Subject: Dispensing robot for our assembly lines

Hello,

Our operators put adhesive on small parts by hand, and the dots vary. We need a three-axis Cartesian robot with a dispensing head to do it. We'll build ten a year for our own lines, where they run two shifts a day.

The robot bolts to a beam beside the conveyor. The far side stays open for the operator. The beam is 60 mm wide and its top is 85 mm above the tray floor; we'll drill it to your pattern. Travel must be 250 mm along the beam, 100 mm across and 50 mm vertically. The points to be wetted lie 10 to 40 mm above the tray floor. Only the head may come lower than 50 mm above that floor. Across the beam, the robot may sweep no more than 310 mm.

The vertical axis carries 1.5 kg, head included. We need 300 mm/s on the level axes, 75 mm/s vertically, and the needle back on its point within 0.05 mm. A setter must be able to tilt the needle by hand up to 25 degrees to either side. One fitter lifts the robot into place, so keep it under 12 kg.

The hall is dry, but there is dust, and adhesive drips. Our cabinet supplies 24 V DC, air at 6 bar and adhesive at 3 bar through 4 mm hoses. Everything should unplug at the robot. When the stop button cuts power and air, the head must not drop and the adhesive must stop. Afterwards the robot must restart without a homing run, because the needle may be standing among parts. Operators change needles with hand tools.

Our works makes small linear slides, mostly by milling and turning. For ten robots we won't make new moulds or dies, though you may use sections we already stock. One fitter assembles each robot at a bench.

Regards,
Production Engineering

# The design

**What the tray and the beam ask for**

The beam stands on one side only, so the robot must reach over the tray from there. A gantry would be stiffer, but its second leg would stand where the operator works. I choose a cantilever: X lies along the beam, Y overhangs it, and Z hangs from Y.

The worst case for the structure is Y fully out with 1.5 kg on Z. The column, the Z table with its tool plate, and the payload come to about 4.5 kg, 0.19 m from the X centre line. That gives 4.5 × 9.81 × 0.19 = 8.4 N m. The arm adds 2.8 × 9.81 × 0.08 = 2.2 N m, so the X guide sees about 11 N m in roll.

**Two slide widths**

One slide design, in two widths, serves all three axes. X is 74 mm wide, Y and Z are 54 mm. The ball lines lie 58 mm apart in the wide guide and 38 mm in the narrow one. The 11 N m therefore loads each line with 190 N on the wide guide, against 290 N on the narrow one. Y sees only about 4 N m from the column hanging in front of it, so the narrow guide suits it.

Each guide is a bought U-shaped rail of hardened stainless steel, which is also the slide's base. Milled end blocks sit on its 39 mm tongues with 0.05 mm play a side. This centres the screw bearings on the rail.

**Screw, motor and thrust**

All axes use an 8 mm ball screw with 12 mm lead. At 300 mm/s it turns at 1,500 r/min; a 5 mm lead would need 3,600, too fast for a small stepper. The slides are rated at 340, 400 and 85.7 mm/s.

A 42 mm closed-loop stepper gives 0.3 N m. Through a 1:1 belt and a screw at 85% efficiency, that makes 0.85 × 0.3 × 2π / 0.012 = 134 N. X is rated at 70 N and moves about 7.3 kg, which allows over 9 m/s² before friction. Y has 43 N for 4.5 kg. Z lifts about 2.1 kg, or 21 N, and is rated at 43 N. Torque falls with speed, so X and Y need checking at full speed.

A 12 mm lead runs backwards under load, so the Z motor has a brake that closes without current. It must hold 21 × 0.012 / 2π = 0.04 N m. Absolute encoders in the motors remove the homing run and the limit switches.

**Folding the motors to stay within 310 mm**

With the needle tilted 30 degrees outward, its tip reaches 238 mm to the left of the X centre line. The base ends 37 mm to the right, so the robot sweeps 275 mm. An in-line Y motor with its coupling would end about 97 mm to the right and bring the sweep to 335 mm. I therefore fold each motor beside its slide, 61 mm from the screw, with a 202 mm belt on two 40-tooth pulleys. The motor slides 2 mm each way in slots to tension the belt. Only its pulley has flanges, so the belt can slide onto the screw's.

**Keeping drips out of the slides**

A stainless strip 0.05 mm thick closes each slot, held down by magnets in the covers. Rollers lift it 6.6 mm over the carriage and guide it down again inside the table. At a 12 mm bend radius the stress is 200,000 × 0.05 / 24 = 417 MPa; a strip of twice the thickness would see twice that and soon crack. The far end is clamped last, with no pull on the strip.

To let the strip through, the wide carriage narrows on each side to a bridge 13 mm wide and 5 mm thick. At the table's screws, 32 mm from the middle, the X roll moment and the weight put 11 / 0.064 + 36 = 208 N on one side. Acting 15.5 mm from the bridge's root, this bends it to 208 × 15.5 × 6 / (13 × 5²) = 60 MPa, below the 276 MPa yield of 6061-T6. Fatigue isn't shown: the notch effect of the corners and the moments from acceleration must be worked out before release.

**Plates between the axes**

Base, arm and back plates are 10 mm 6061-T6, located by 3 mm dowels so that a slide can be exchanged without squaring it again. An L-shaped bracket milled from the solid turns the Z slide upright. The column's foot stays 68 mm above the tray floor.

**A head that tilts and shuts itself**

A bought needle valve opens by air and closes by its spring. Its 16 mm piston gives 0.6 × π/4 × (16² − 3²) = 116 N. The stem shuts in the nozzle holder, close to the needle, so little adhesive is left to drip.

The head turns on a disc that a disc spring presses onto its base with 540 N. I estimate 3 N m of friction. At 30 degrees, 1.5 kg acting 50 mm from the pivot needs 0.4 N m. A brass-tipped screw then locks the angle, and a pin in a slot stops it at 30 degrees each way.

The tip is 100.7 mm from the pivot, so tilting also raises it. Upright, it travels from 5 mm below the tray floor to 45 mm above; at 25 degrees, from 4 to 54 mm above. Both cover the 10 to 40 mm that is asked for.

**Cables that roll, and a panel to unplug**

Over the X and Y strokes the lines roll side by side round a 36 mm radius, six times the cable diameter, between clips. A chain would do the same with more pieces and more width. The hoses arch over the Z slide with slack for stroke and tilt. Six M12 sockets and two hose unions face the rear. Motor and encoder sockets are keyed differently.

**Making ten a year**

Plates, blocks, carriages and tables are milled from 6061-T6 bar or plate. Round pieces are turned, except the bumpers, which are cut from polyurethane cord. Belt covers and clips are sintered from nylon powder, which needs no mould. The strips and one bent bracket are laser-cut. The side covers are sawn from the section that our slides already share; about 13 m a year would not justify a new die. Guides, screws, bearings, motors, belts and valve are bought.

**Assembly and service**

The fitter builds each slide first: carriage on the guide, screw, drive block with its bearing pair, then the nut. The nut floats in its bore and is tightened with the carriage run up to those bearings, so that it finds the screw's axis. Far block, covers, strip, table, motor and belt follow. Then X goes on the base, Y on the arm plate, Z with its back plate on the bracket, and last come head and lines.

For a needle change, a spanner holds the nozzle holder by its flats. Four screws free the head case, which lifts off over the nozzle.

**Check against the brief**

- Travel 250 × 100 × 50 mm: met along and across the beam. The Z slide has its 50 mm too, but the limit that keeps an upright needle off the tray floor leaves 43 mm, so upright the vertical travel is missed by 7 mm. At 25 degrees all 50 mm can be used. The miss needs a Z slide with about 58 mm of stroke, unless the buyer agrees to 43 mm; that question is still to be put. Bumpers stand 0.5 mm beyond each end.
- Points 10 to 40 mm above the tray floor: met at every tilt up to 25 degrees.
- Only the head below 50 mm: met. The tilt mount comes down to 64 mm, the column to 68 mm.
- Sweep 310 mm: met, 275 mm.
- Beam 60 mm wide: met. It is to be drilled for six M6 bolts, 44 mm apart across it and 120 mm apart along it. Beside the beam the socket panel dips below the base plate, from an inside radius that starts 6 × tan 22.5° = 2.5 mm before the panel's corner. With the corner level with the beam's edge, the radius would cut 0.5 mm into the beam. The corner therefore stands 5 mm outside that edge, which clears even a 64 mm beam.
- Payload 1.5 kg: to be tested. The thrust is enough. The head takes about 0.5 kg of it. The wide guide should allow about 28 N m in motion, an estimate to confirm with its maker, as is the narrow guide's rating.
- Speeds: to be tested at full load.
- Return within 0.05 mm: to be tested, with Y fully out.
- Tilt 25 degrees: met, 30 degrees.
- Supply: met. Motors and brake run on 24 V, and the 4 mm fittings are rated at 10 bar.
- Unplugging at the robot: met, at six sockets and two push-in unions.
- Needle change with hand tools: met. Nozzle holder and needle hub both have flats.
- No new moulds or dies: met.
- Mass under 12 kg: met. The estimate is 8.8 kg; adding up the links gives nearer 9.8 kg.
- Stop and restart: to be tested. The brake holds Z through the belt, the spring shuts the valve once the cabinet vents the air hose, and the encoders keep the position.
- Two shifts: strip and cable life to be tested; guide, ball screw, bearing and belt life to be worked out from their makers' ratings, and the fatigue of the carriage's bridges from their loads.
- Dust and drips: to be tested. The strip sheds them but is no liquid-tight seal.

Weak spots that stay open: with Y fully in and the head at 30 degrees, only 4.7 mm is left between the head case and the X slide. That gap can crush a finger, so the robot must not run until a guard that cuts its power when opened, with a light curtain where the far side stays open, is in place and tested. The curtain's distance depends on how far the axes run on without power, which must be measured. Guarding is therefore missed so far: the model has neither guard nor light curtain, and the guard's shape round the conveyor is still to be worked out. An upright needle can reach 5 mm below the tray floor, so the control must limit Z to keep the tip 2 mm above it, which leaves 43 mm of the stroke. The model doesn't have this limit yet. The setter enters this limit anew after each change of tilt. The beam can't grow past 64 mm, because the socket panel's inside radius starts 32.5 mm from the beam's centre line.

design.py (build123d, millimetres) builds the pieces and their assembly, and ends with product, the parts list, where each made piece names the folder of its shop programs. Its other words: bodies: what moves as one, the first standing still; joins: how the copies of a body hold; joints: a tree, each at 0 in the pose drawn; stops: copies that meet at the end of a range; couples: gears, screws, belts and cables; springs: their two ends; cables: drawn only; order: each copy with the way it comes from, and how far; show: about six seconds of the product at work; stands: false if it is held, hung or bolted down; mounted: what a wall, door or bench holds; bends: pressed aside as the other moves; yearly: how many are made in a year; spec: the ratings, loads, sizes and flows of such a product; drives: what moves each axis; tools: tool points with their payload; tolerances: datums, sizes and fits that matter, by piece. Part 1 of 3:

FILE: design.py
"""Cantilever XYZ dispensing robot: three ball-screw slides with folded closed-loop steppers, and a tilting needle valve."""

import math
from collections import defaultdict, namedtuple

from build123d import *


# ---------------------------------------------------------------- fasteners and holes
PITCH = {2.5: 0.45, 3: 0.5, 4: 0.7, 5: 0.8, 6: 1, 8: 1.25}
TAP_DRILL = {2.5: 2.05, 3: 2.5, 4: 3.3, 5: 4.2, 6: 5, 8: 6.8}
CLEARANCE = {2.5: 2.9, 3: 3.4, 4: 4.5}
COUNTERBORE = {2.5: 5, 3: 6, 4: 7.5}
CAP_HEAD = {2.5: (4.5, 2), 3: (5.5, 2.5), 4: (7, 3)}  # ISO 4762: head, key
SUNK_HEAD = 6.72  # ISO 10642 M3
M3_SINK, M4_SINK = 3.2, 4.3  # counterbore depths
DOWEL, DOWEL_L, DOWEL_SEAT, DOWEL_GRIP, DOWEL_SLIP, DOWEL_SLOT, DOWEL_DEEP = 3, 8, 4.5, 0.02, 3.02, 3.5, 4  # GRIP: a seat is reamed so much under its pin
LEAD_IN, EDGE = 0.3, 0.5
FLANK_PLACE, BORE_POSITION = 0.015, 0.03  # tolerances: each flank of a register, plus or minus, and the zone of a bearing's bore
DRILL_POINT = 0.18  # length of a 140 degree point, over the drill's diameter

# ---------------------------------------------------------------- slides: x from the far block to the drive, z up from the rail's seat
Size = namedtuple("Size", "name width table shift strip axle")  # shift: the table lies so far off the carriage's foot, toward the far end; axle: a length of ISO 2338
WIDE, NARROW = Size("Wide", 74, 76, 0, 38, 45), Size("Narrow", 54, 70, 2, 18, 26)
Slide = namedtuple("Slide", "name size stroke at hand bolts")  # at: from the far end of the stroke; hand: the motor's side
X_SLIDE = Slide("X", WIDE, 250, 247, 1, range(20, 321, 60))
Y_SLIDE = Slide("Y", NARROW, 100, 63, 1, range(20, 141, 40))
Z_SLIDE = Slide("Z", NARROW, 50, 0, -1, range(20, 126, 35))
DEAD = 87  # free length between the end blocks, less the stroke
SKIRT, ROOF, TABLE_TOP, AXIS = 2, 37, 50, 26  # heights: lower and upper edge of the covers, table, screw and motor
SCREW_LEAD, OVERTRAVEL = 12, 0.5  # OVERTRAVEL: from each end of the stroke to the bumpers

# guide: a U rail of hardened stainless with one block on caged balls
RAIL_H, RAIL_FLOOR, RAIL_WALL = 15.5, 4.5, 4.5
TONGUE_W, TONGUE_FAR, TONGUE_DRIVE, TONGUE_R = 39, 8.8, 26, 3  # the floor runs on under both end blocks
TONGUE_PLAY, TONGUE_END = 0.05, 0.4  # at each side, where it centres the screw's bearings on the rail, and at its end
GUIDE_L, GUIDE_STEEL, GUIDE_Z, GUIDE_CAP_TOP, GUIDE_GAP = 68, 54, (5, 15), 14, 0.9  # the ball-return caps pass under the bumpers
BALL, BALL_Z, BALL_PITCH, BALL_COUNT, BALL_RETURN = 3.2, 8.2, 3.8, 14, 5.5
GUIDE_HOLE_X, HOLE_INSET = 23.5, 13  # HOLE_INSET: from the slide's side to the holes of block and table
GUIDE_PIN_X, GUIDE_PIN_INSET = 17, 16.5  # two dowels, corner to corner, square the carriage to the block

# side covers, magnets and seal strip
COVER_WALL, COVER_THIN, LIP_W, LIP_T, COVER_CORNER, COVER_PLAY = 3, 2, 20, 2.6, 0.8, 0.4
SLOT_Z, SLOT_MOUTH, SLOT_W, SLOT_LIP, SLOT_DEEP, SLOT_BACK = 20, 3, 6, 1.2, 2.8, 4  # T-slot for sensor nuts
COVER_SCREW_X, COVER_SCREW_Z, COVER_SINK_D, COVER_SINK = 6.5, 12, 7, 1.5
MAGNET_W, MAGNET_H = 2, 1.4
STRIP_T, STRIP_R, STRIP_END_W, STRIP_FAR, STRIP_DRIVE = 0.05, 12, 18, 10, 7.5  # thickness and path in the table
STRIP_NIP = 1  # its corners are cut off, clear of the round corners of the keeper's recess
ROLLER_D, ROLLER_OVER, ROLLER_BORE, AXLE, AXLE_SLOT = 6, 1, 3.1, 3, 3.1
LIFT_X, HOLD_INSET = 10, 5  # the strip's climb is long enough to keep it under its fatigue limit
LIFT_PLAY = 0.6  # a lifting roller runs clear of the covers and their magnets
LIFT_Z = ROOF + LIFT_PLAY + ROLLER_D / 2
HOLD_PLAY = 0.15  # a holding roller never pinches the strip
HOLD_Z = ROOF + STRIP_T + HOLD_PLAY + ROLLER_D / 2

# carriage
CARRIAGE_L, CARRIAGE_INSET, SHOULDER, NECK_PLAY = 40, 9, 33.9, 0.5
FOOT_L, FOOT_TOP, FOOT_SINK = 62, 21.3, 2.5  # the foot's ends meet the bumpers
DECK_Z, DECK_INSET, DECK_R = (37.6, 42.6), 2, 3.5
NEST_X, NEST_Z, CHANNEL_PLAY, AXLE_REACH = 6.5, 36.5, 1.5, 1.6  # the lifting rollers' nests; AXLE_REACH: slot beyond the axle's end
NUT_D, NUT_L, NUT_FLANGE, NUT_EAR, NUT_EAR_W, NUT_BORE_L, CARRIAGE_WAY = 18, 23, 4, 12.5, 7, 24, 9
NUT_BORE = 18.4  # the nut finds its place on the screw before its flange is tightened

# table
TABLE_BEVEL, TABLE_HOLE_X = 3.5, 10
NOTCH_X, NOTCH_INSET, NOTCH_W, NOTCH_R, NOTCH_Z = 16, 5, 6.5, 3, 45.8
CHANNEL_Z, CHANNEL_END, DECK_PLAY, DECK_SEAT_R, MILL_R = 45.6, 1.5, 0.03, 3.2, 2

# end blocks
FAR_L, PANEL_W, PANEL_DEEP, PANEL_Z = 12, 44, 1, 4
GATE_L, GATE_H, GATE_DEEP = 10, 10, 3  # pockets through which sensor nuts enter the T-slots
FAR_SCREW = (-4.5, 15)
FAR_BEARING, FAR_BORE_L, FAR_SHOULDER = (6, 13, 5), 8.5, 1  # 686
BUMPER_D, BUMPER_SEAT, BUMPER_HOLE, BUMPER_Y, BUMPER_Z = 7, 5.5, 7.2, 14, 18.2  # a pair stops X from full speed in 3 of the 5 mm that it can give
BUMPER_L = BUMPER_SEAT + (DEAD - FOOT_L) / 2 - OVERTRAVEL
CLAMP_L, CLAMP_H, CLAMP_R, CLAMP_SCREW_Y, CLAMP_SET_Y, CLAMP_RELIEF, CLAMP_RELIEF_W = FAR_L - PANEL_DEEP, 5, 1.5, 16.5, 5, 0.3, 19
DRIVE_L, DRIVE_FOOT, DRIVE_HUMP, DRIVE_SHOULDER = 31, 27, 11, 38
HUMP_FOOT_W, HUMP_TOP_W, DRIVE_NECK_W, BOX_H = 54, 47, 41, 43
DRIVE_SCREW, DRIVE_NOTCH_W, DRIVE_NOTCH_R, DRIVE_SEAT = (16.5, 15.5), 11, 5, 40.5
RECESS_L, RECESS_W = 8, 18.5
KEEPER_L, KEEPER_H, KEEPER_R, KEEPER_SCREW_Y, KEEPER_SINK = 7.8, 8.5, 2.5, 3.75, 3

# screw and its fixed end, along the screw from the drive block's inner face
SCREW_D, SCREW_WAY, JOURNAL, FAR_JOURNAL, PULLEY_END, FLAT = 8, 10, 6, 6.004, 5, 0.5  # FAR_JOURNAL: ground to k5
PAIR, PAIR_AT, PAIR_RELIEF, PAIR_RELIEF_DEEP = (6, 17, 6), 7, 13, 1  # two 706 angular contact bearings, back to back
SPACER_D, SPACER_BORE, SPACER_L, LOCK_PITCH = 9.5, 6.1, 4, 0.75
GLAND_D, GLAND_T, GLAND_BORE, GLAND_PCD, GLAND_PLAY = 29, 3, 13.5, 23, 0.06
GLAND_GAP = 0.3  # under its flange, so that the nose clamps the outer rings
GLAND_NOSE = DRIVE_L + GLAND_GAP - PAIR_AT - 2 * PAIR[2]

# folded drive: x from the screw to the motor, z along the shafts from the motor's flange
FOLD, FOLD_PLATE_T = 61, 9
FOLD_X = (-20, FOLD + 22.5)  # the motor plate's ends
MOTOR_HOLES, TENSION, PLATE_SINK, MOTOR_SINK, MOTOR_SINK_W = 31, 2, 4, 3, 6.2  # NEMA 17; TENSION: the motor slides so far each way
LID_H, LID_WALL, LID_BEVEL, LID_EDGE, LID_PLAY, LID_SCREW, LID_BOSS, LID_SEAT = 14, 1.7, 6, 2, 0.3, (3, 8.5), 8.5, 4  # LID_SCREW: from the plate's end, off its middle
TEETH, BELT_PITCH, BELT_W, BELT_BACK, BELT_LAND = 40, 2, 6, 0.376, 0.254  # 2 mm round-tooth belt
BELT_TOOTH = [(0.216, 0.706), (0.481, 0.471), (0.68, 0)]
PULLEY_AT, PULLEY_HUB, PULLEY_HUB_L, PULLEY_RIM, PULLEY_RIM_T, PULLEY_FACE = 4, 16, 7, 28, 1, 7
BELT_Z = PULLEY_AT + PULLEY_HUB_L + PULLEY_RIM_T + PULLEY_FACE / 2

# motors: z along the shaft from the flange, cable outlets toward +x
MOTOR, MOTOR_CORNER, PILOT, PILOT_H, SHAFT, SHAFT_L, MOTOR_THREAD = 42, 5, 22, 2, 6, 19.5, 4.5
FRONT_L, STATOR_L, REAR_L, BRAKE_L, CAP_L, CAP_W, CAP_CORNER = 9.5, 22, 19, 33.5, 15, 40, 7
ROTOR_D, AIR_GAP, YOKE_D, POLE_W, MOTOR_BEARING = 25.6, 0.2, 37, 4, (6, 15, 5)
OUTLET_W, OUTLET_H, HUMP_W, HUMP_H, OUTLET_FROM = 30, 9, 16, 13, 22
SEAM_W, SEAM_DEEP = 0.4, 0.3  # between the rear housing and the brake's
PLUGS = {"Cable plug": (10, 7), "Encoder plug": (8, 8)}  # length and width: neither enters the other's socket
PLUG_Z, PLUG_KEY, PLUG_BARB = (-7, 4), 1.5, 0.4

# ---------------------------------------------------------------- plates and the places of the slides
BENCH = 85  # the machine frame, 64 wide at most, stands so far above the work
PLATE_T, PLATE_R = 10, 4
TAIL_L, TAIL_W, TAIL_R, FRAME_BOLTS, FRAME_BOLT_X = 45, 62, 10, (50, 170, 290), 22  # the tail leaves room to draw off the X belt cover
ARM_FAR = -212  # the Y slide's far block, from the X centre line
ARM_SET = 3  # the Y slide's centre line lies so far behind the X table's middle
ARM_X, ARM_Y = (-227, 31), (-30, 85)  # the Y plate, from the two slides' centre lines
ARM_CUT = 50
COLUMN_Y, COLUMN_FAR = -47.5, -122  # the Z slide's seat and far block, from the Y table's middle
COLUMN_X = -17  # its centre line: at the end of Y the head clears the X slide at every tilt
BACK_W, BACK_X = 60, (-15, 168)
BRACKET_X, BRACKET_REAR, BRACKET_H, BRACKET_WALL, BRACKET_R = (-45, 16), 29, 48, 12, 3
BRACKET_SCREW_X, BRACKET_SCREW_Z, BRACKET_PIN = 19, (19, 35), (9, 27)
TOOL_W, TOOL_T, TOOL_TOP, TOOL_R, PIVOT, PIVOT_ROOM = 60, 8, 22, 2, -29, 26

# ---------------------------------------------------------------- head: y along the needle, z away from the tool plate
TILT, TILT_RANGE = 19, 30
TILT_BASE, TILT_BASE_T, TILT_BASE_R, TILT_HOLES = 60, 8, 5, 50
DISC_D, DISC_T, DISC_TOP_D, DISC_H = 63, 7, 58, 12
SPIGOT, SPIGOT_PLAY, SPIGOT_SHORT, SPIGOT_GROOVE, SPIGOT_GROOVE_W = 20, 0.05, 0.3, 19.4, 3  # the clamp screw's brass tip bears in the groove
PIVOT_SPRING, PIVOT_SPRING_H, SPIGOT_NOSE = (12.2, 25, 0.7), 1.1, 12  # DIN 2093 C 25, 1.6 high when free: it draws the disc onto the base with 540 N, for 3 N m of friction
PIVOT_WASHER = (8.4, 24, 2)  # ISO 7093 M8
TILT_SCREW, TILT_SCREW_L, TILT_TIP, TILT_TIP_OUT, TILT_TIP_IN = 4, 20, 1.9, 0.9, 1
STOP_PIN, STOP_PIN_L, STOP_PIN_SEAT, STOP_R, STOP_SLOT_W, STOP_SLOT_DEEP = 5, 10, 6.5, 20, 5.5, 4
HEAD_L, HEAD_W, HEAD_H, HEAD_BEVEL = 112, 48, 38, 6
HEAD_RIM, HEAD_WALL, HEAD_FRONT, HEAD_R, HEAD_ROOM_R, HEAD_PLATE_T, HEAD_PLAY = 3, 4.5, 6, 7, 5.5, 8, 0.2
HEAD_SCREWS, HEAD_PINS, CASE_SCREWS = (11, 16), [(-15, 0), (15, 0)], [(-25, 5), (25, 5)]
CASE_SLOT = 11  # open to the rear: the case lifts off over the nozzle, and bares the valve's stroke knob
VALVE_W, VALVE_H, VALVE_Y, VALVE_SCREWS, KNOB_D, KNOB_L = 30, 22, (-51, 43), (9, -28), 14, 7
PORTS, PORT_BOSS, PORT_BOSS_H, PORT_DEEP = [(-9, 37), (9, 37)], 10, 2, 6  # liquid and air, M5, in the valve's back above the disc
PORT_NOTCH_W, PORT_NOTCH_Y, PORT_NOTCH_R = 31, 30, 5.5
ELBOW_FLOAT = 0.1  # each elbow rests on its stud's hexagon
NEEDLE_Z = HEAD_PLATE_T + VALVE_H / 2
COLLAR_D, COLLAR_L, COLLAR_BEVEL, COLLAR_NECK, COLLAR_BORE = 19, 10, 2, 10, 6.1
HOLDER_D, HOLDER_L, HOLDER_CONE, HOLDER_TIP, HOLDER_THREAD, HOLDER_THREAD_L = 11.5, 18, 2, 8.5, 6, 7
HOLDER_FLATS, HOLDER_FLATS_L = 10, 6  # a spanner holds it while the needle is changed
HOLDER_INLET, SEAT_D, SEAT_AT = 3, 1, 9  # the valve's stem shuts on a seat in the holder, 5 microlitres from the needle's tip
NEEDLE_D, NEEDLE_BORE, NEEDLE_L, NEEDLE_THREAD, NEEDLE_THREAD_L = 0.7, 0.4, 16.5, 4, 4.5
HUB_L, HUB_TIP, HUB_FLATS = 2, 6, 7  # the hub ends the holder's cone
HUB_NOSE, HUB_NOSE_L, RING_GAP = 3.2, 2, 0.8  # each O-ring is squeezed to RING_GAP when its joint is tight, metal on metal
PORT_RING = (3, 1)  # O-ring between the holder's stem and the floor of the valve's outlet
HUB_RING = (1.2, 1)  # O-ring ahead of the hub's nose, which keeps the thread dry
HUB_DEEP = NEEDLE_THREAD_L + HUB_NOSE_L + RING_GAP

# ---------------------------------------------------------------- wiring
CABLE, HOSE = 6, 4
BEND = {CABLE: 18, HOSE: 20}  # least radius of a line that does not move
LOOP_R = 36  # over the X and the Y stroke the lines roll side by side, between two clips, round six cable diameters
CLIP_L, CLIP_WALL, CLIP_SIDE, CLIP_EAR, CLIP_SQUEEZE = 10, 2.5, 1.5, 3, 0.4
CLIP_SCREW, CLIP_END = 4.6, 3.4  # from the outer way to the screw, and on to the end
CLIP_WAYS = {"Hose clip": ([HOSE] * 2, 6), "Cable clip": ([HOSE] * 2 + [CABLE] * 2, 1), "Wide cable clip": ([HOSE] * 2 + [CABLE] * 4, 1)}  # its ways, and the webs between them
HOSE_CLIP_Z, HOSE_ARCH_Z, HOSE_ARCH_X, HOSE_ARCH_R = 42, 100, 25, 46  # the hoses rise from the head and arch over the Z slide, with slack for its stroke and the tilt
BAR_X, BAR_Y, BAR_T, BAR_R, BAR_SCREWS = (5, 19), (-6, 70), 6, 2, [(10, 0), (10, 24)]  # on the column bracket, with the Y loop's moving clip
Y_LOOP_Y, Y_LOOP_X, Y_CLIP_X = 50, -135, -107.5  # in the arm plate: the Y loop's middle, the centre of its bend, its fixed clip
TROUGH_X, TROUGH_W, TROUGH_R = (-188, -80), 41, 9  # its lower strand lies in the arm plate
TROUGH_FLOOR = 2 * PLATE_T + TABLE_TOP + BAR_T - 2 * LOOP_R
X_LOOP_X, X_LOOP_Y = -142, 153  # in the arm plate: the X loop's middle, and the centre of its bend
SHELF_W, SHELF_T, SHELF_R, SHELF_Y, SHELF_BEND_Y, SHELF_SCREWS = 53, 3, 3, (71.5, 147.5), 87.5, [(-15, 78), (15, 78)]  # on the arm plate, with its moving clip
TRAY_Y, TRAY_W, TRAY_H, TRAY_FLOOR, TRAY_WALL, TRAY_PAD_L, TRAY_R, TRAY_SCREWS = (-115, 44), 43, 7, 3, 2, 12, 2, [(-12, 0), (12, 0)]  # on the socket panel, under its lower strand
SOCKET_PANEL_T, SOCKET_HOLE, UNION_HOLE, SOCKET_MARGIN = 4, 16.2, 12.2, 12  # M12 panel sockets, bulkhead unions
SOCKET_ROW, ROW_SOCKETS, ROW_UNIONS, POST_X, POST_SOCKETS = 1, range(127, 51, -25), (170, 150), 102, (33, 56)  # the row takes the X loop's lines, the post X's own two
PANEL_END, PANEL_TOP, PANEL_KNEE, PANEL_R, PANEL_REBATE_R, PANEL_SCREWS = 180, 21, 35, 6, 9, (-29, -7, 15)  # PANEL_KNEE: its inside radius starts clear of the machine frame
SHELF_TOP = PANEL_TOP + TRAY_FLOOR + 2 * LOOP_R - PLATE_T - TABLE_TOP


# ================================================================ helpers
def free(slide):
    return slide.stroke + DEAD


def table_at(slide):
    return DEAD / 2 + slide.at - slide.size.shift


def four(x, y):
    return [(a, b) for a in (-x, x) for b in (-y, y)]


def both(x, y):
    return [(x, -y), (x, y)]


def table_holes(size):
    return four(TABLE_HOLE_X, size.width / 2 - HOLE_INSET)


def table_pins(size):
    return both(0, size.width / 2 - HOLE_INSET)


def guide_holes(size):
    return four(GUIDE_HOLE_X, size.width / 2 - HOLE_INSET)


def guide_pins(size):
    return [(side * GUIDE_PIN_X, side * (size.width / 2 - GUIDE_PIN_INSET)) for side in (-1, 1)]


def hold_x(size):
    return size.table / 2 - HOLD_INSET


def notch_holes(size):
    return four(NOTCH_X, size.width / 2 - NOTCH_INSET)


def rail_pins(slide):
    return [slide.bolts[0] + slide.bolts.step / 2, slide.bolts[-1] - slide.bolts.step / 2]


def cover_screws(slide):
    return [COVER_SCREW_X, free(slide) - COVER_SCREW_X]


def gland_screws():
    return [(GLAND_PCD / 2 * math.cos(math.radians(a)), GLAND_PCD / 2 * math.sin(math.radians(a))) for a in range(0, 360, 90)]


def lid_screws():
    return [(FOLD_X[0] + LID_SCREW[0], -LID_SCREW[1]), (FOLD_X[1] - LID_SCREW[0], LID_SCREW[1])]


def clip_width(name):
    """Over its ways."""
    ways, web = CLIP_WAYS[name]
    return sum(ways) + web * (len(ways) - 1)


def clip_ways(name):
    """Each as its centre and diameter."""
    ways, web = CLIP_WAYS[name]
    return [(sum(ways[:k]) + k * web + (d - clip_width(name)) / 2, d) for k, d in enumerate(ways)]


def clip_screws(name, middle=0, along=0):
    return [(x, along) for x in span(clip_width(name) + 2 * CLIP_SCREW, middle)]


def turned(spots):
    return [(y, x) for x, y in spots]


def on(side, level, spots):
    """Places on the face that looks to that side; a spot gives the other two coordinates, in the order x, y, z."""
    k = "XYZ".index(side[1])
    normal = [(1 if side[0] == "+" else -1) * (i == k) for i in range(3)]
    return [Plane(origin=(*spot[:k], level, *spot[k:]), z_dir=normal).location for spot in spots]


def block(x, y, z, mode=Mode.ADD, r=0, along=Axis.Z):
    """A box between three pairs of limits, its edges along one axis rounded."""
    with BuildPart(mode=Mode.PRIVATE) as box:
        with Locations((sum(x) / 2, sum(y) / 2, sum(z) / 2)):
            Box(abs(x[1] - x[0]), abs(y[1] - y[0]), abs(z[1] - z[0]))
        if r:
            fillet(box.edges().filter_by(along), r)
    add(box.part, mode=mode)


def slab(corners, thickness):
    """A plate on z = 0, from its corners (x, y, radius)."""
    with BuildSketch() as outline:
        Polygon(*[corner[:2] for corner in corners], align=None)
        for x, y, r in corners:
            fillet(outline.vertices().sort_by_distance((x, y, 0))[0], r)
    extrude(outline.sketch, amount=thickness)


def span(width, middle=0):
    return (middle - width / 2, middle + width / 2)


def spun(outline):
    """The solid that an outline of (radius, z) sweeps about z."""
    with BuildPart(mode=Mode.PRIVATE) as solid:
        with BuildSketch(Plane.XZ):
            Polygon(*outline, align=None)
        revolve(axis=Axis.Z)
    return solid.part


def rod(d, z, spots=((0, 0),), mode=Mode.ADD):
    with Locations(*[(x, y, sum(z) / 2) for x, y in spots]):
        Cylinder(d / 2, abs(z[1] - z[0]), mode=mode)


HoleRow = namedtuple("HoleRow", "kind places d depth through sink sink_depth")
HOLE_TABLE = []  # the holes of the pieces built so far, as a drawing lists them


def holes(kind, places, d, depth, through=False, sink=0, sink_depth=0):
    """Holes into a face. kind: drill, tap, ream, bore (flat floor), counterbore or countersink."""
    r = d / 2
    mouth = {"drill": [(r, 0)], "counterbore": [(sink / 2, 0), (sink / 2, -sink_depth), (r, -sink_depth)], "countersink": [(sink / 2, 0), (r, r - sink / 2)]}
    outline = [(0, 0), *mouth.get(kind, [(r + LEAD_IN, 0), (r, -LEAD_IN)]), (r, -depth)]
    if kind == "tap" and not through:
        run_on = depth + 1.6 * PITCH[d]
        outline += [(TAP_DRILL[d] / 2, -depth), (TAP_DRILL[d] / 2, -run_on), (0, -run_on - DRILL_POINT * TAP_DRILL[d])]
    elif kind == "ream" and not through:
        outline += [(r - 0.1, -depth), (r - 0.1, -depth - 0.6), (0, -depth - 0.6 - DRILL_POINT * (d - 0.2))]
    else:
        outline.append((0, -depth))
    cutter = spun(outline)
    with Locations(*places):
        add(cutter, mode=Mode.SUBTRACT)
    HOLE_TABLE.append(HoleRow(kind, places, d, depth, through, sink, sink_depth))


def screw_holes(places, size, thickness, sink_depth):
    holes("counterbore", places, CLEARANCE[size], thickness, True, COUNTERBORE[size], sink_depth)


def dowel_seats(places, d=DOWEL, depth=DOWEL_SEAT):
    holes("ream", places, round(d - DOWEL_GRIP, 2), depth)


def dowel_pair(places, depth=DOWEL_DEEP, through=False):
    """What slips over two dowels: a reamed hole, and a slot that points at it."""
    hole, slot = places
    holes("ream", [hole], DOWEL_SLIP, depth, through)
    with BuildSketch(Plane(slot.position, x_dir=slot.position - hole.position, z_dir=Plane(slot).z_dir)) as outline:
        SlotOverall(DOWEL_SLOT, DOWEL_SLIP)
    extrude(outline.sketch, amount=-depth, mode=Mode.SUBTRACT)


def break_edges(part):
    faces = part.faces().sort_by(Axis.Z)
    chamfer(faces[0].outer_wire().edges() + faces[-1].outer_wire().edges(), EDGE)


# ================================================================ plates
def base_length():
    return FAR_L + free(X_SLIDE) + DRIVE_FOOT


def base_outline():
    """Corners with their radii; the tail carries the socket panel."""
    half, end = WIDE.width / 2, base_length()
    return [(-half, 0, 1.5), (half, 0, 1.5), (half, end, 1.5), (TAIL_W - half, end, TAIL_R), (TAIL_W - half, end + TAIL_L, 1.5), (-half, end + TAIL_L, 1.5)]


def make_base_plate():
    with BuildPart() as plate:
        slab(base_outline(), PLATE_T)
        break_edges(plate)
        screw_holes(on("-Z", 0, [(0, FAR_L + x) for x in X_SLIDE.bolts]), 4, PLATE_T, M4_SINK)
        holes("tap", on("-Z", 0, [(x, y) for x in (-FRAME_BOLT_X, FRAME_BOLT_X) for y in FRAME_BOLTS]), 6, PLATE_T, True)  # to the machine frame
        dowel_seats(on("+Z", PLATE_T, [(0, FAR_L + x) for x in rail_pins(X_SLIDE)]))
        holes("tap", on("+Y", base_length() + TAIL_L, [(x, PLATE_T / 2) for x in PANEL_SCREWS]), 4, 11.5)
    return plate.part


def arm_outline():
    (left, right), (front, rear) = ARM_X, ARM_Y
    return [(x, y, PLATE_R) for x, y in [(left, front), (right, front), (right, rear), (left + ARM_CUT, rear), (left, rear - ARM_CUT)]]


def under_arm(spots):
    """Spots of the X table, in the arm plate."""
    return [(x, y - ARM_SET) for x, y in turned(spots)]


def make_arm_plate():
    with BuildPart() as plate:
        slab(arm_outline(), PLATE_T)
        break_edges(plate)
        block(TROUGH_X, span(TROUGH_W, Y_LOOP_Y), (TROUGH_FLOOR, PLATE_T), Mode.SUBTRACT, TROUGH_R)
        screw_holes(on("+Z", PLATE_T, under_arm(table_holes(WIDE))), 4, PLATE_T, M4_SINK)
        dowel_seats(on("-Z", 0, under_arm(table_pins(WIDE))))
        screw_holes(on("-Z", 0, [(ARM_FAR + x, 0) for x in Y_SLIDE.bolts]), 4, PLATE_T, M4_SINK)
        dowel_seats(on("+Z", PLATE_T, [(ARM_FAR + x, 0) for x in rail_pins(Y_SLIDE)]))
        holes("tap", on("+Z", TROUGH_FLOOR, turned(clip_screws("Cable clip", Y_LOOP_Y, Y_CLIP_X))), 3, TROUGH_FLOOR, True)
        holes("tap", on("+Z", PLATE_T, [(X_LOOP_X + x, y) for x, y in SHELF_SCREWS]), 3, PLATE_T, True)
    return plate.part


def bracket_screws(middle=COLUMN_X):
    return [(x, z) for x in span(2 * BRACKET_SCREW_X, middle) for z in BRACKET_SCREW_Z]


def bracket_pins(middle=COLUMN_X):
    return [(x, BRACKET_PIN[1]) for x in span(2 * BRACKET_PIN[0], middle)]


def make_column_bracket():
    front = COLUMN_Y + PLATE_T
    back = front + BRACKET_WALL
    with BuildPart() as bracket:
        with BuildSketch(Plane.YZ.offset(BRACKET_X[0])) as side:
            Polygon((front, 0), (BRACKET_REAR, 0), (BRACKET_REAR, PLATE_T), (back, PLATE_T), (back, BRACKET_H), (front, BRACKET_H), align=None)
            chamfer([v for v in side.vertices() if (v.X, v.Y) != (back, PLATE_T)], EDGE)
            fillet(side.vertices().sort_by_distance((back, PLATE_T, 0))[0], BRACKET_R)
        extrude(amount=BRACKET_X[1] - BRACKET_X[0])
        screw_holes(on("+Z", PLATE_T, table_holes(NARROW)), 4, PLATE_T, M4_SINK)
        holes("tap", on("+Z", PLATE_T, BAR_SCREWS), 3, PLATE_T, True)
        holes("tap", on("+Y", back, clip_screws("Hose clip", COLUMN_X, HOSE_CLIP_Z)), 3, 7)
        dowel_seats(on("-Z", 0, table_pins(NARROW)))
        holes("drill", on("-Y", front, bracket_screws()), CLEARANCE[4], BRACKET_WALL, True)
        dowel_seats(on("-Y", front, bracket_pins()))
    return bracket.part


def back_pins():
    return [(z - COLUMN_FAR, x) for x, z in bracket_pins(0)]


def make_back_plate():
    """In the Z slide's directions, with the slide's seat at z = PLATE_T."""
    with BuildPart() as plate:
        block(BACK_X, span(BACK_W), (0, PLATE_T), r=PLATE_R)
        break_edges(plate)
        screw_holes(on("-Z", 0, [(x, 0) for x in Z_SLIDE.bolts]), 4, PLATE_T, M4_SINK)
        dowel_seats(on("+Z", PLATE_T, [(x, 0) for x in rail_pins(Z_SLIDE)]))
        holes("tap", on("-Z", 0, [(z - COLUMN_FAR, x) for x, z in bracket_screws(0)]), 4, PLATE_T, True)
        dowel_pair(on("-Z", 0, back_pins()))
    return plate.part


def make_tool_plate():
    with BuildPart() as plate:
        block(span(TOOL_W), (PIVOT - TILT_BASE / 2, TOOL_TOP), (0, TOOL_T), r=TOOL_R)
        break_edges(plate)
        rod(PIVOT_ROOM, (0, TOOL_T), [(0, PIVOT)], Mode.SUBTRACT)  # room for the pivot screw
        screw_holes(on("+Z", TOOL_T, turned(table_holes(NARROW))), 4, TOOL_T, M4_SINK)
        holes("tap", on("+Z", TOOL_T, [(x, PIVOT + y) for x, y in four(TILT_HOLES / 2, TILT_HOLES / 2)]), 4, TOOL_T, True)
        dowel_seats(on("-Z", 0, turned(table_pins(NARROW))))
    return plate.part


# ================================================================ slides: made pieces
def cut_gates(size, x):
    for side in (-1, 1):
        y = side * size.width / 2
        block(x, (y - side * GATE_DEEP, y + side * 5), span(GATE_H, SLOT_Z), Mode.SUBTRACT, MILL_R, Axis.X)


def bumper_seats(side):
    holes("bore", on(side, 0, [(y, BUMPER_Z) for y in (-BUMPER_Y, BUMPER_Y)]), BUMPER_HOLE, BUMPER_SEAT)


def far_block(size):
    with BuildPart() as part:
        block((-FAR_L, 0), span(size.width), (SKIRT, ROOF))
        chamfer(part.edges().filter_by(Axis.X).group_by(Axis.Z)[-1], COVER_CORNER)
        chamfer(part.faces().sort_by(Axis.X)[0].edges(), EDGE)
        block((-FAR_L, PANEL_DEEP - FAR_L), span(PANEL_W), (PANEL_Z, ROOF + 5), Mode.SUBTRACT, MILL_R, Axis.X)
        cut_gates(size, (-GATE_L, 0))
        block((-TONGUE_FAR - TONGUE_END, 5), span(TONGUE_W + 2 * TONGUE_PLAY), (SKIRT, RAIL_FLOOR), Mode.SUBTRACT, MILL_R)
        holes("bore", on("+X", 0, [(0, AXIS)]), FAR_BEARING[1], FAR_BORE_L)
        bumper_seats("+X")
        holes("tap", on("-Z", RAIL_FLOOR, both(*FAR_SCREW)), 3, 7)
        holes("tap", on("+Z", ROOF, both(-CLAMP_L / 2, CLAMP_SCREW_Y)), 3, 7)
    return part.part


def make_wide_far_block():
    return far_block(WIDE)


def make_narrow_far_block():
    return far_block(NARROW)


def drive_outline(size):
    half, top, slot = size.width / 2, AXIS + BOX_H / 2, TONGUE_W / 2 + TONGUE_PLAY
    right = [(slot, RAIL_FLOOR), (slot, SKIRT), (half, SKIRT), (half, DRIVE_SHOULDER), (HUMP_FOOT_W / 2, DRIVE_SHOULDER), (HUMP_TOP_W / 2, top)]
    right = list(dict.fromkeys(right))
    return right + [(-y, z) for y, z in right[::-1]]


def drive_block(size):
    top = AXIS + BOX_H / 2
    with BuildPart() as part:
        with BuildSketch(Plane.YZ):
            Polygon(*drive_outline(size), align=None)
        extrude(amount=DRIVE_L)
        block((DRIVE_FOOT, DRIVE_L), span(size.width), (0, RAIL_FLOOR), Mode.SUBTRACT)
        for side in (-1, 1):
            beside = (side * DRIVE_NECK_W / 2, side * size.width / 2)
            block((DRIVE_HUMP, DRIVE_L), beside, (DRIVE_SHOULDER, top), Mode.SUBTRACT)
            block((DRIVE_FOOT, DRIVE_L), beside, (0, top), Mode.SUBTRACT)
            notch = (side * (DRIVE_SCREW[1] - DRIVE_NOTCH_W / 2), side * size.width)
            block(span(DRIVE_NOTCH_W, DRIVE_SCREW[0]), notch, (DRIVE_SEAT, top), Mode.SUBTRACT, DRIVE_NOTCH_R)
        block((-5, RECESS_L), span(RECESS_W), (ROOF, top), Mode.SUBTRACT, MILL_R)
        cut_gates(size, (0, GATE_L))
        holes("bore", on("+X", DRIVE_L, [(0, AXIS)]), PAIR[1], DRIVE_L - PAIR_AT)
        with Locations(*on("+X", PAIR_AT, [(0, AXIS)])):
            Cylinder(PAIR_RELIEF / 2, 2 * PAIR_RELIEF_DEEP, mode=Mode.SUBTRACT)  # the shoulder bears on the outer ring only
        holes("drill", on("-X", 0, [(0, AXIS)]), SCREW_WAY, PAIR_AT, True)
        bumper_seats("-X")
        holes("tap", on("+X", DRIVE_L, [(y, AXIS + z) for y, z in gland_screws()]), 2.5, 6)
        holes("tap", on("+X", DRIVE_L, [(y, AXIS + z) for y, z in four(MOTOR_HOLES / 2, MOTOR_HOLES / 2)]), 3, 6)
        holes("drill", on("+Z", DRIVE_SEAT, both(*DRIVE_SCREW)), CLEARANCE[4], DRIVE_SEAT - RAIL_FLOOR, True)
        holes("tap", on("+Z", ROOF, both(KEEPER_L / 2, KEEPER_SCREW_Y)), 2.5, 5.2)
    return part.part


def make_wide_drive_block():
    return drive_block(WIDE)


def make_narrow_drive_block():
    return drive_block(NARROW)


def neck_width(size):
    return size.width - 2 * LIP_W - 2 * NECK_PLAY


def cut_axle_slots(size, x, z):
    for side in (-1, 1):
        block(span(AXLE_SLOT, side * x), span(size.axle + 2 * AXLE_REACH), z, Mode.SUBTRACT, AXLE / 2)


def carriage(size):
    length, foot, width, seat = span(CARRIAGE_L), span(FOOT_L, size.shift), span(size.width - 2 * CARRIAGE_INSET), GUIDE_Z[1]
    with BuildPart() as part:
        block(length, span(size.width - 2 * DECK_INSET), DECK_Z, r=DECK_R)
        chamfer(part.edges().group_by(Axis.Z)[-1], EDGE)  # leads into the table
        block(length, span(neck_width(size)), (SHOULDER, DECK_Z[0]))
        block(length, width, (FOOT_TOP, SHOULDER))
        block(foot, width, (seat, FOOT_TOP))
        for side in (-1, 1):
            block((side * NEST_X, side * CARRIAGE_L), span(size.strip + 2 * CHANNEL_PLAY), (NEST_Z, DECK_Z[1]), Mode.SUBTRACT, MILL_R)
        cut_axle_slots(size, LIFT_X, (LIFT_Z - AXLE / 2, DECK_Z[1]))
        screw_holes(on("+Z", FOOT_TOP, guide_holes(size)), 3, FOOT_TOP - seat, FOOT_SINK)
        dowel_seats(on("-Z", seat, guide_pins(size)))
        holes("tap", on("+Z", DECK_Z[1], notch_holes(size)), 3, DECK_Z[1] - DECK_Z[0], True)
        holes("drill", on("-X", length[0], [(0, AXIS)]), CARRIAGE_WAY, CARRIAGE_L, True)
        holes("bore", on("-X", foot[0], [(0, AXIS)]), NUT_BORE, length[0] - foot[0] + NUT_BORE_L)
        holes("tap", on("-X", length[0], [(-NUT_EAR, AXIS), (NUT_EAR, AXIS)]), 3, 7)
    return part.part


def make_wide_carriage():
    return carriage(WIDE)


def make_narrow_carriage():
    return carriage(NARROW)


def table(size):
    under = DECK_Z[0]
    with BuildPart() as part:
        block(span(size.table), span(size.width), (under, TABLE_TOP))
        chamfer(part.edges().filter_by(Axis.X).group_by(Axis.Z)[-1], TABLE_BEVEL)
        for x, y in notch_holes(size):
            side = math.copysign(1, y)
            block(span(NOTCH_W, x), (y - side * NOTCH_W / 2, y + side * 12), (NOTCH_Z, TABLE_TOP), Mode.SUBTRACT, NOTCH_R)
        block(span(CARRIAGE_L + 2 * DECK_PLAY), span(size.width - 2 * DECK_INSET + 2 * DECK_PLAY), DECK_Z, Mode.SUBTRACT, DECK_SEAT_R)
        block(span(size.table - 2 * CHANNEL_END), span(size.strip + 2 * CHANNEL_PLAY), (under, CHANNEL_Z), Mode.SUBTRACT, MILL_R)  # the strip's way
        cut_axle_slots(size, hold_x(size), (under, HOLD_Z + AXLE / 2))
        holes("drill", on("+Z", NOTCH_Z, notch_holes(size)), CLEARANCE[3], NOTCH_Z - DECK_Z[1], True)
        holes("tap", on("+Z", TABLE_TOP, table_holes(size)), 4, TABLE_TOP - DECK_Z[1], True)
        dowel_pair(on("+Z", TABLE_TOP, table_pins(size)))
    return part.part


def make_wide_table():
    return table(WIDE)


def make_narrow_table():
    return table(NARROW)


def cover_outline():
    """The extrusion that all the maker's slides share, as (y, z): its outer face lies on y = 0, the slide toward +y."""
    step, under = RAIL_H + 0.3, ROOF - LIP_T
    mouth, slot = span(SLOT_MOUTH, SLOT_Z), span(SLOT_W, SLOT_Z)
    return [(0, SKIRT), (COVER_WALL, SKIRT), (COVER_WALL, step), (SLOT_BACK, step), (SLOT_BACK, slot[1] + SLOT_LIP), (COVER_THIN, slot[1] + SLOT_LIP + 2),
            (COVER_THIN, under - 0.5), (COVER_THIN + 0.5, under), (LIP_W, under), (LIP_W, ROOF - MAGNET_H), (LIP_W - MAGNET_W, ROOF - MAGNET_H), (LIP_W - MAGNET_W, ROOF),
            (COVER_CORNER, ROOF), (0, ROOF - COVER_CORNER), (0, mouth[1]), (SLOT_LIP, mouth[1]), (SLOT_LIP, slot[1]), (SLOT_DEEP, slot[1]),
            (SLOT_DEEP, slot[0]), (SLOT_LIP, slot[0]), (SLOT_LIP, mouth[0]), (0, mouth[0])]


def side_cover(slide):
    with BuildPart() as cover:
        with BuildSketch(Plane.YZ):
            Polygon(*cover_outline(), align=None)
        extrude(amount=(free(slide) - COVER_PLAY) / 2, both=True)
        holes("counterbore", on("-Y", 0, [(x - free(slide) / 2, COVER_SCREW_Z) for x in cover_screws(slide)]), CLEARANCE[3], COVER_WALL, True, COVER_SINK_D, COVER_SINK)
    return cover.part


def make_x_side_cover():
    return side_cover(X_SLIDE)


def make_y_side_cover():
    return side_cover(Y_SLIDE)


def make_z_side_cover():
    return side_cover(Z_SLIDE)


def strip_ramp(size):
    """From a holding roller to a lifting roller the strip makes two arcs and a straight: its run, rise, straight and angle."""
    run, rise = hold_x(size) - LIFT_X, LIFT_Z + ROLLER_D / 2 - ROOF
    straight = math.sqrt(run**2 + rise**2 - 4 * STRIP_R * rise)
    return run, rise, straight, math.atan2(rise - 2 * STRIP_R, run) + math.atan2(2 * STRIP_R, straight)


def strip_plan(slide, length):
    """The strip from above, between the end blocks over that length, with a tongue for each clamp."""
    end, half, ease = STRIP_END_W / 2, slide.size.strip / 2, COVER_PLAY
    side = [(-STRIP_FAR, end), (length + STRIP_DRIVE - STRIP_NIP, end), (length + STRIP_DRIVE, end - STRIP_NIP)]
    if half > end:
        side[1:1] = [(ease, end), (ease, half), (length - ease, half), (length - ease, end)]
    return [(x, -y) for x, y in side] + side[::-1]


def seal_strip(slide):
    run, rise, straight, angle = strip_ramp(slide.size)
    middle, level = table_at(slide), STRIP_T / 2

    def line(offset):
        """One face of the strip: flat, up the ramp, over the carriage, down, and flat again."""
        low = lambda a: (-LIFT_X - run + (STRIP_R - offset) * math.sin(a), level + STRIP_R - (STRIP_R - offset) * math.cos(a))
        high = lambda a: (-LIFT_X - (STRIP_R + offset) * math.sin(a), level + rise - STRIP_R + (STRIP_R + offset) * math.cos(a))
        up = [low(0), low(angle / 2), low(angle), high(angle), high(angle / 2), high(0)]
        return [(-STRIP_FAR, level + offset), *[(middle + x, z) for x, z in up], *[(middle - x, z) for x, z in up[::-1]], (free(slide) + STRIP_DRIVE, level + offset)]

    with BuildPart() as strip:
        with BuildSketch(Plane.XZ):
            with BuildLine():
                under, over = line(-STRIP_T / 2), line(STRIP_T / 2)
                for points in (under, over):
                    for k in range(0, 13, 3):
                        Line(*points[k:k + 2])
                    for k in range(1, 12, 3):
                        ThreePointArc(*points[k:k + 3])
                Line(under[0], over[0])
                Line(under[-1], over[-1])
            make_face()
        extrude(amount=slide.size.width / 2, both=True)
        with BuildSketch(Plane.XY.offset(-1)):
            Polygon(*strip_plan(slide, free(slide)), align=None)
            with Locations(*both(free(slide) + KEEPER_L / 2, KEEPER_SCREW_Y)):
                Circle(CLEARANCE[2.5] / 2, mode=Mode.SUBTRACT)
        extrude(amount=rise + 2, mode=Mode.INTERSECT)
    return strip.part


def make_x_seal_strip():
    return seal_strip(X_SLIDE)


def make_y_seal_strip():
    return seal_strip(Y_SLIDE)


def make_z_seal_strip():
    return seal_strip(Z_SLIDE)


def make_strip_clamp():
    with BuildPart() as clamp:
        block(span(CLAMP_L), span(PANEL_W), (0, CLAMP_H), r=CLAMP_R)
        block(span(CLAMP_L), span(CLAMP_RELIEF_W), (0, CLAMP_RELIEF), Mode.SUBTRACT)
        screw_holes(on("+Z", CLAMP_H, both(0, CLAMP_SCREW_Y)), 3, CLAMP_H, M3_SINK)
        holes("tap", on("+Z", CLAMP_H, both(0, CLAMP_SET_Y)), 5, CLAMP_H, True)
    return clamp.part


def make_strip_keeper():
    with BuildPart() as keeper:
        block(span(KEEPER_L), span(STRIP_END_W), (0, KEEPER_H))
        fillet(keeper.edges().filter_by(Axis.Z).group_by(Axis.X)[-1], KEEPER_R)
        screw_holes(on("+Z", KEEPER_H, both(0, KEEPER_SCREW_Y)), 2.5, KEEPER_H, KEEPER_SINK)
    return keeper.part


def sleeve(outer, bore, length):
    with BuildPart() as part:
        rod(outer, (0, length))
        chamfer(part.edges().filter_by(GeomType.CIRCLE), LEAD_IN)
        rod(bore, (0, length), mode=Mode.SUBTRACT)
    return part.part


def make_wide_strip_roller():
    return sleeve(ROLLER_D, ROLLER_BORE, WIDE.strip + ROLLER_OVER)


def make_narrow_strip_roller():
    return sleeve(ROLLER_D, ROLLER_BORE, NARROW.strip + ROLLER_OVER)


def make_bearing_spacer():
    return sleeve(SPACER_D, SPACER_BORE, SPACER_L)


def make_bumper():
    with BuildPart() as bumper:
        rod(BUMPER_D, (0, BUMPER_L))
    return bumper.part


def gland_outline():
    nose, rim = (PAIR[1] - GLAND_PLAY) / 2, (GLAND_D - GLAND_PLAY) / 2
    return [(nose - LEAD_IN, -GLAND_NOSE), (nose, LEAD_IN - GLAND_NOSE), (nose, 0), (rim, 0), (rim, GLAND_T - EDGE), (rim - EDGE, GLAND_T)]


def make_bearing_gland():  # its rim centres the motor plate
    with BuildPart() as gland:
        add(spun([(GLAND_BORE / 2, -GLAND_NOSE), *gland_outline(), (GLAND_BORE / 2, GLAND_T)]))
        holes("drill", on("+Z", GLAND_T, gland_screws()), CLEARANCE[2.5], GLAND_T, True)
    return gland.part


def motor_screws():
    return [(FOLD + x, y) for x, y in four(MOTOR_HOLES / 2, MOTOR_HOLES / 2)]


def make_motor_plate():
    with BuildPart() as plate:
        block(FOLD_X, span(BOX_H), (0, FOLD_PLATE_T))
        holes("bore", on("-Z", 0, [(0, 0)]), GLAND_D, FOLD_PLATE_T, True)
        with BuildSketch():  # the motor goes in with its pulley on, and slides to tension the belt
            with Locations((FOLD, 0)):
                SlotCenterToCenter(2 * TENSION, GLAND_D)
            with Locations(*motor_screws()):
                SlotCenterToCenter(2 * TENSION, CLEARANCE[3])
        extrude(amount=FOLD_PLATE_T, mode=Mode.SUBTRACT)
        with BuildSketch(Plane.XY.offset(FOLD_PLATE_T)):
            with Locations(*motor_screws()):
                SlotCenterToCenter(2 * TENSION, MOTOR_SINK_W)
        extrude(amount=-MOTOR_SINK, mode=Mode.SUBTRACT)
        screw_holes(on("+Z", FOLD_PLATE_T, four(MOTOR_HOLES / 2, MOTOR_HOLES / 2)), 3, FOLD_PLATE_T, PLATE_SINK)
        holes("tap", on("+Z", FOLD_PLATE_T, lid_screws()), 3, FOLD_PLATE_T, True)
    return plate.part


def make_belt_cover():
    top, start, end = FOLD_PLATE_T + LID_H, FOLD_X[0] - LID_PLAY, FOLD_X[1] + LID_PLAY
    with BuildPart() as lid:
        block((start - LID_WALL, end + LID_WALL), span(BOX_H), (0, top))
        chamfer(lid.edges().filter_by(Axis.X).group_by(Axis.Z)[-1], LID_BEVEL)
        ends = lid.faces().sort_by(Axis.X)
        fillet([e for face in (ends[0], ends[-1]) for e in face.edges() if e.center().Z > top - LID_BEVEL], LID_EDGE)
        block((start, end), span(BOX_H), (0, FOLD_PLATE_T), Mode.SUBTRACT)  # its ends wrap the motor plate
        with BuildSketch(Plane.YZ.offset(start)) as room:
            with Locations((0, (FOLD_PLATE_T + top - LID_WALL) / 2)):
                Rectangle(BOX_H - 2 * LID_WALL, LID_H - LID_WALL)
            chamfer(room.vertices().group_by(Axis.Y)[-1], LID_BEVEL - 0.6 * LID_WALL)
        extrude(amount=end - start, mode=Mode.SUBTRACT)
        rod(LID_BOSS, (FOLD_PLATE_T, top - LID_WALL), lid_screws())
        screw_holes(on("+Z", top, lid_screws()), 3, LID_H, LID_H - LID_SEAT)
    return lid.part


# ================================================================ head: made pieces
def stop_sweep():
    """Half the arc of the stop slot's centre line: the pin meets its end at TILT_RANGE."""
    return TILT_RANGE - math.degrees((STOP_SLOT_W - STOP_PIN) / 2 / STOP_R)


def make_tilt_base():
    with BuildPart() as base:
        block(span(TILT_BASE), span(TILT_BASE), (0, TILT_BASE_T), r=TILT_BASE_R)
        break_edges(base)
        holes("bore", on("+Z", TILT_BASE_T, [(0, 0)]), SPIGOT, TILT_BASE_T, True)
        screw_holes(on("+Z", TILT_BASE_T, four(TILT_HOLES / 2, TILT_HOLES / 2)), 4, TILT_BASE_T, M4_SINK)
        with BuildSketch(Plane.XY.offset(TILT_BASE_T)):
            with BuildLine(mode=Mode.PRIVATE) as arc:
                CenterArc((0, 0), STOP_R, 90 - stop_sweep(), 2 * stop_sweep())
            SlotArc(arc.wire(), STOP_SLOT_W)
        extrude(amount=-STOP_SLOT_DEEP, mode=Mode.SUBTRACT)
        holes("tap", on("-Y", -TILT_BASE / 2, [(0, TILT_BASE_T / 2)]), TILT_SCREW, (TILT_BASE - SPIGOT) / 2 + 0.3, True)  # for the clamp screw
    return base.part

def disc_outline():
    """The nose guides the disc spring, and the washer seats on its end."""
    nose, spigot, rim, top = SPIGOT_NOSE / 2, (SPIGOT - SPIGOT_PLAY) / 2, DISC_D / 2, DISC_TOP_D / 2
    end, shoulder = -TILT_BASE_T - PIVOT_SPRING_H, SPIGOT_SHORT - TILT_BASE_T
    return [(nose - LEAD_IN, end), (nose, end + LEAD_IN), (nose, shoulder), (spigot - EDGE, shoulder), (spigot, shoulder + EDGE), (spigot, 0),
            (rim - EDGE, 0), (rim, EDGE), (rim, DISC_T - EDGE), (rim - EDGE, DISC_T), (top, DISC_T), (top, DISC_H - EDGE), (top - EDGE, DISC_H)]


def make_tilt_disc():
    outline = disc_outline()
    with BuildPart() as disc:
        add(spun([(0, outline[0][1]), *outline, (0, DISC_H)]))
        with BuildSketch(Plane.XY.offset(-TILT_BASE_T / 2)):
            Circle(SPIGOT / 2)
            Circle(SPIGOT_GROOVE / 2, mode=Mode.SUBTRACT)
        extrude(amount=SPIGOT_GROOVE_W / 2, both=True, mode=Mode.SUBTRACT)
        holes("tap", on("-Z", outline[0][1], [(0, 0)]), 8, DISC_H - outline[0][1], True)
        dowel_seats(on("-Z", 0, [(0, STOP_R)]), STOP_PIN, STOP_PIN_SEAT)
        holes("tap", on("+Z", DISC_H, four(*HEAD_SCREWS)), 4, 8)
        dowel_seats(on("+Z", DISC_H, HEAD_PINS))
    return disc.part


def valve_screws():
    return [(x, y) for x in (-VALVE_SCREWS[0], VALVE_SCREWS[0]) for y in (VALVE_SCREWS[1], 0)]


def make_head_plate():
    width, length = HEAD_W - 2 * (HEAD_RIM + HEAD_PLAY), HEAD_L - 2 * (HEAD_RIM + HEAD_PLAY)
    with BuildPart() as plate:
        block(span(width), span(length), (0, HEAD_PLATE_T), r=HEAD_R)
        break_edges(plate)
        block(span(PORT_NOTCH_W), (PORT_NOTCH_Y, length), (0, HEAD_PLATE_T), Mode.SUBTRACT, PORT_NOTCH_R)
        screw_holes(on("+Z", HEAD_PLATE_T, four(*HEAD_SCREWS)), 4, HEAD_PLATE_T, M4_SINK)
        holes("tap", on("+Z", HEAD_PLATE_T, valve_screws()), 3, HEAD_PLATE_T, True)
        dowel_pair(on("-Z", 0, HEAD_PINS))
        for side, x in (("-X", -width / 2), ("+X", width / 2)):
            holes("tap", on(side, x, CASE_SCREWS), 3, 6)
    return plate.part


def make_head_case():
    with BuildPart() as case:
        block(span(HEAD_W), span(HEAD_L), (0, HEAD_H))
        chamfer(case.edges().filter_by(Axis.Z), HEAD_BEVEL)
        with BuildPart(mode=Mode.INTERSECT) as bevels:
            block(span(HEAD_W), span(HEAD_L), (0, HEAD_H))
            chamfer(bevels.edges().group_by(Axis.Z)[-1], HEAD_BEVEL)
        block(span(HEAD_W - 2 * HEAD_RIM), span(HEAD_L - 2 * HEAD_RIM), (0, HEAD_PLATE_T), Mode.SUBTRACT, HEAD_R)
        block(span(HEAD_W - 2 * HEAD_WALL), span(HEAD_L - 2 * HEAD_WALL), (0, HEAD_H - HEAD_FRONT), Mode.SUBTRACT, HEAD_ROOM_R)
        block(span(CASE_SLOT), (-HEAD_L / 2, 0), (0, NEEDLE_Z + CASE_SLOT / 2), Mode.SUBTRACT)
        for side, x in (("-X", -HEAD_W / 2), ("+X", HEAD_W / 2)):
            holes("countersink", on(side, x, CASE_SCREWS), CLEARANCE[3], HEAD_RIM, True, SUNK_HEAD)
    return case.part


COLLAR_REACH = HEAD_L / 2 + VALVE_Y[0] + HEAD_PLAY  # its neck passes the case and bears on the valve


def collar_outline():
    rim, neck = COLLAR_D / 2, COLLAR_NECK / 2
    return [(neck - LEAD_IN, -COLLAR_REACH), (neck, LEAD_IN - COLLAR_REACH), (neck, 0), (rim, 0), (rim, COLLAR_L - COLLAR_BEVEL), (rim - COLLAR_BEVEL, COLLAR_L)]


def make_nozzle_collar():
    bore = COLLAR_BORE / 2
    with BuildPart() as collar:
        add(spun([(bore, -COLLAR_REACH), *collar_outline(), (bore, COLLAR_L)]))
    return collar.part


def holder_outline():
    stem, end = HOLDER_THREAD / 2, -COLLAR_L - COLLAR_REACH - HOLDER_THREAD_L
    return [(stem - 0.7, end), (stem, end + 0.7), (stem, 0), (HOLDER_D / 2, 0), (HOLDER_D / 2, HOLDER_L - HOLDER_CONE), (HOLDER_TIP / 2, HOLDER_L)]


def inlet_end():
    """The drill's point leads from here to the seat."""
    return SEAT_AT - DRILL_POINT * (HOLDER_INLET - SEAT_D)


def make_nozzle_holder():
    outline = holder_outline()
    with BuildPart() as holder:
        add(spun([(HOLDER_INLET / 2, outline[0][1]), *outline, (SEAT_D / 2, HOLDER_L), (SEAT_D / 2, SEAT_AT), (HOLDER_INLET / 2, inlet_end())]))
        rod(TAP_DRILL[NEEDLE_THREAD], (HOLDER_L - HUB_DEEP, HOLDER_L), mode=Mode.SUBTRACT)
        rod(NEEDLE_THREAD, (HOLDER_L - NEEDLE_THREAD_L - 1, HOLDER_L), mode=Mode.SUBTRACT)  # M4 for the needle's hub
        for side in (-1, 1):
            block((side * HOLDER_FLATS / 2, side * HOLDER_D), span(HOLDER_D), (0, HOLDER_FLATS_L), Mode.SUBTRACT)
    return holder.part


# ================================================================ wiring: made pieces
def socket_spots():
    """Encoder and motor of Z and of Y in the row, motor and encoder of X on the post."""
    return [(x, SOCKET_ROW) for x in ROW_SOCKETS] + [(POST_X, y) for y in POST_SOCKETS]


def union_spots():
    return [(x, SOCKET_ROW) for x in ROW_UNIONS]


def panel_screws():
    return [(-x, PLATE_T / 2) for x in PANEL_SCREWS]


def panel_outline():
    foot, low, top, (near, far) = WIDE.width / 2 - TAIL_W, SOCKET_ROW - SOCKET_MARGIN, POST_SOCKETS[-1] + SOCKET_MARGIN, span(2 * SOCKET_MARGIN, POST_X)
    return [(foot, 0, PLATE_R), (PANEL_KNEE, 0, PANEL_R), (PANEL_KNEE - low, low, PLATE_R), (PANEL_END, low, PLATE_R), (PANEL_END, PANEL_TOP, PLATE_R), (far, PANEL_TOP, PANEL_R),
            (far, top, PLATE_R), (near, top, PLATE_R), (near, PANEL_TOP, PANEL_R), (PANEL_KNEE, PANEL_TOP, PLATE_R), (foot, PLATE_T, PLATE_R)]


def panel_rebates(beyond):
    """Room for the nuts, under and over a rib; beyond: a place outside the panel."""
    return [((ROW_SOCKETS[-1] - SOCKET_MARGIN - 1, beyond), (-beyond, SOCKET_ROW + SOCKET_MARGIN)), ((-beyond, beyond), (PANEL_TOP, beyond))]


def make_socket_panel():
    """Its front lies on z = 0, against the base plate's tail; the plugs come from +z."""
    with BuildPart() as panel:
        slab(panel_outline(), PLATE_T)
        for x, y in panel_rebates(2 * PANEL_END):
            block(x, y, (0, PLATE_T - SOCKET_PANEL_T), Mode.SUBTRACT, PANEL_REBATE_R)
        with BuildSketch():
            for spots, d in ((socket_spots(), SOCKET_HOLE), (union_spots(), UNION_HOLE)):
                with Locations(*spots):
                    Circle(d / 2)
        extrude(amount=PLATE_T, mode=Mode.SUBTRACT)
        holes("drill", on("-Z", 0, panel_screws()), CLEARANCE[4], PLATE_T, True)
        holes("tap", on("+Y", PANEL_TOP, [(x - X_LOOP_X, PLATE_T / 2) for x, _ in TRAY_SCREWS]), 3, 5.8)
    return panel.part


def clip(name):
    """A saddle that grips its lines, which run along y, between two screws."""
    height = max(CLIP_WAYS[name][0]) + CLIP_WALL
    with BuildPart() as part:
        with BuildSketch(Plane.XZ) as saddle:
            Rectangle(clip_width(name) + 2 * CLIP_SIDE, height, align=(Align.CENTER, Align.MIN))
            fillet(saddle.vertices().group_by(Axis.Y)[-1], CLIP_WALL)
            Rectangle(clip_width(name) + 2 * (CLIP_SCREW + CLIP_END), CLIP_EAR, align=(Align.CENTER, Align.MIN))
            for x, d in clip_ways(name):
                with Locations((x, 0)):
                    SlotOverall(2 * (d - CLIP_SQUEEZE), d, rotation=90, mode=Mode.SUBTRACT)
        extrude(amount=CLIP_L / 2, both=True)
        holes("drill", on("+Z", CLIP_EAR, clip_screws(name)), CLEARANCE[3], CLIP_EAR, True)
    return part.part


def make_cable_clip():
    return clip("Cable clip")


def make_wide_cable_clip():
    return clip("Wide cable clip")


def make_hose_clip():
    return clip("Hose clip")


BAR_CLIP_X, SHELF_CLIP_Y, TRAY_CLIP_Y = BAR_X[1] - CLIP_L / 2, SHELF_Y[1] - TRAY_PAD_L / 2, TRAY_Y[0] + TRAY_PAD_L / 2


def make_loop_bar():
    with BuildPart() as bar:
        block(BAR_X, BAR_Y, (0, BAR_T), r=BAR_R)
        break_edges(bar)
        screw_holes(on("+Z", BAR_T, BAR_SCREWS), 3, BAR_T, M3_SINK)
        holes("tap", on("+Z", BAR_T, turned(clip_screws("Cable clip", Y_LOOP_Y, BAR_CLIP_X))), 3, BAR_T, True)
    return bar.part
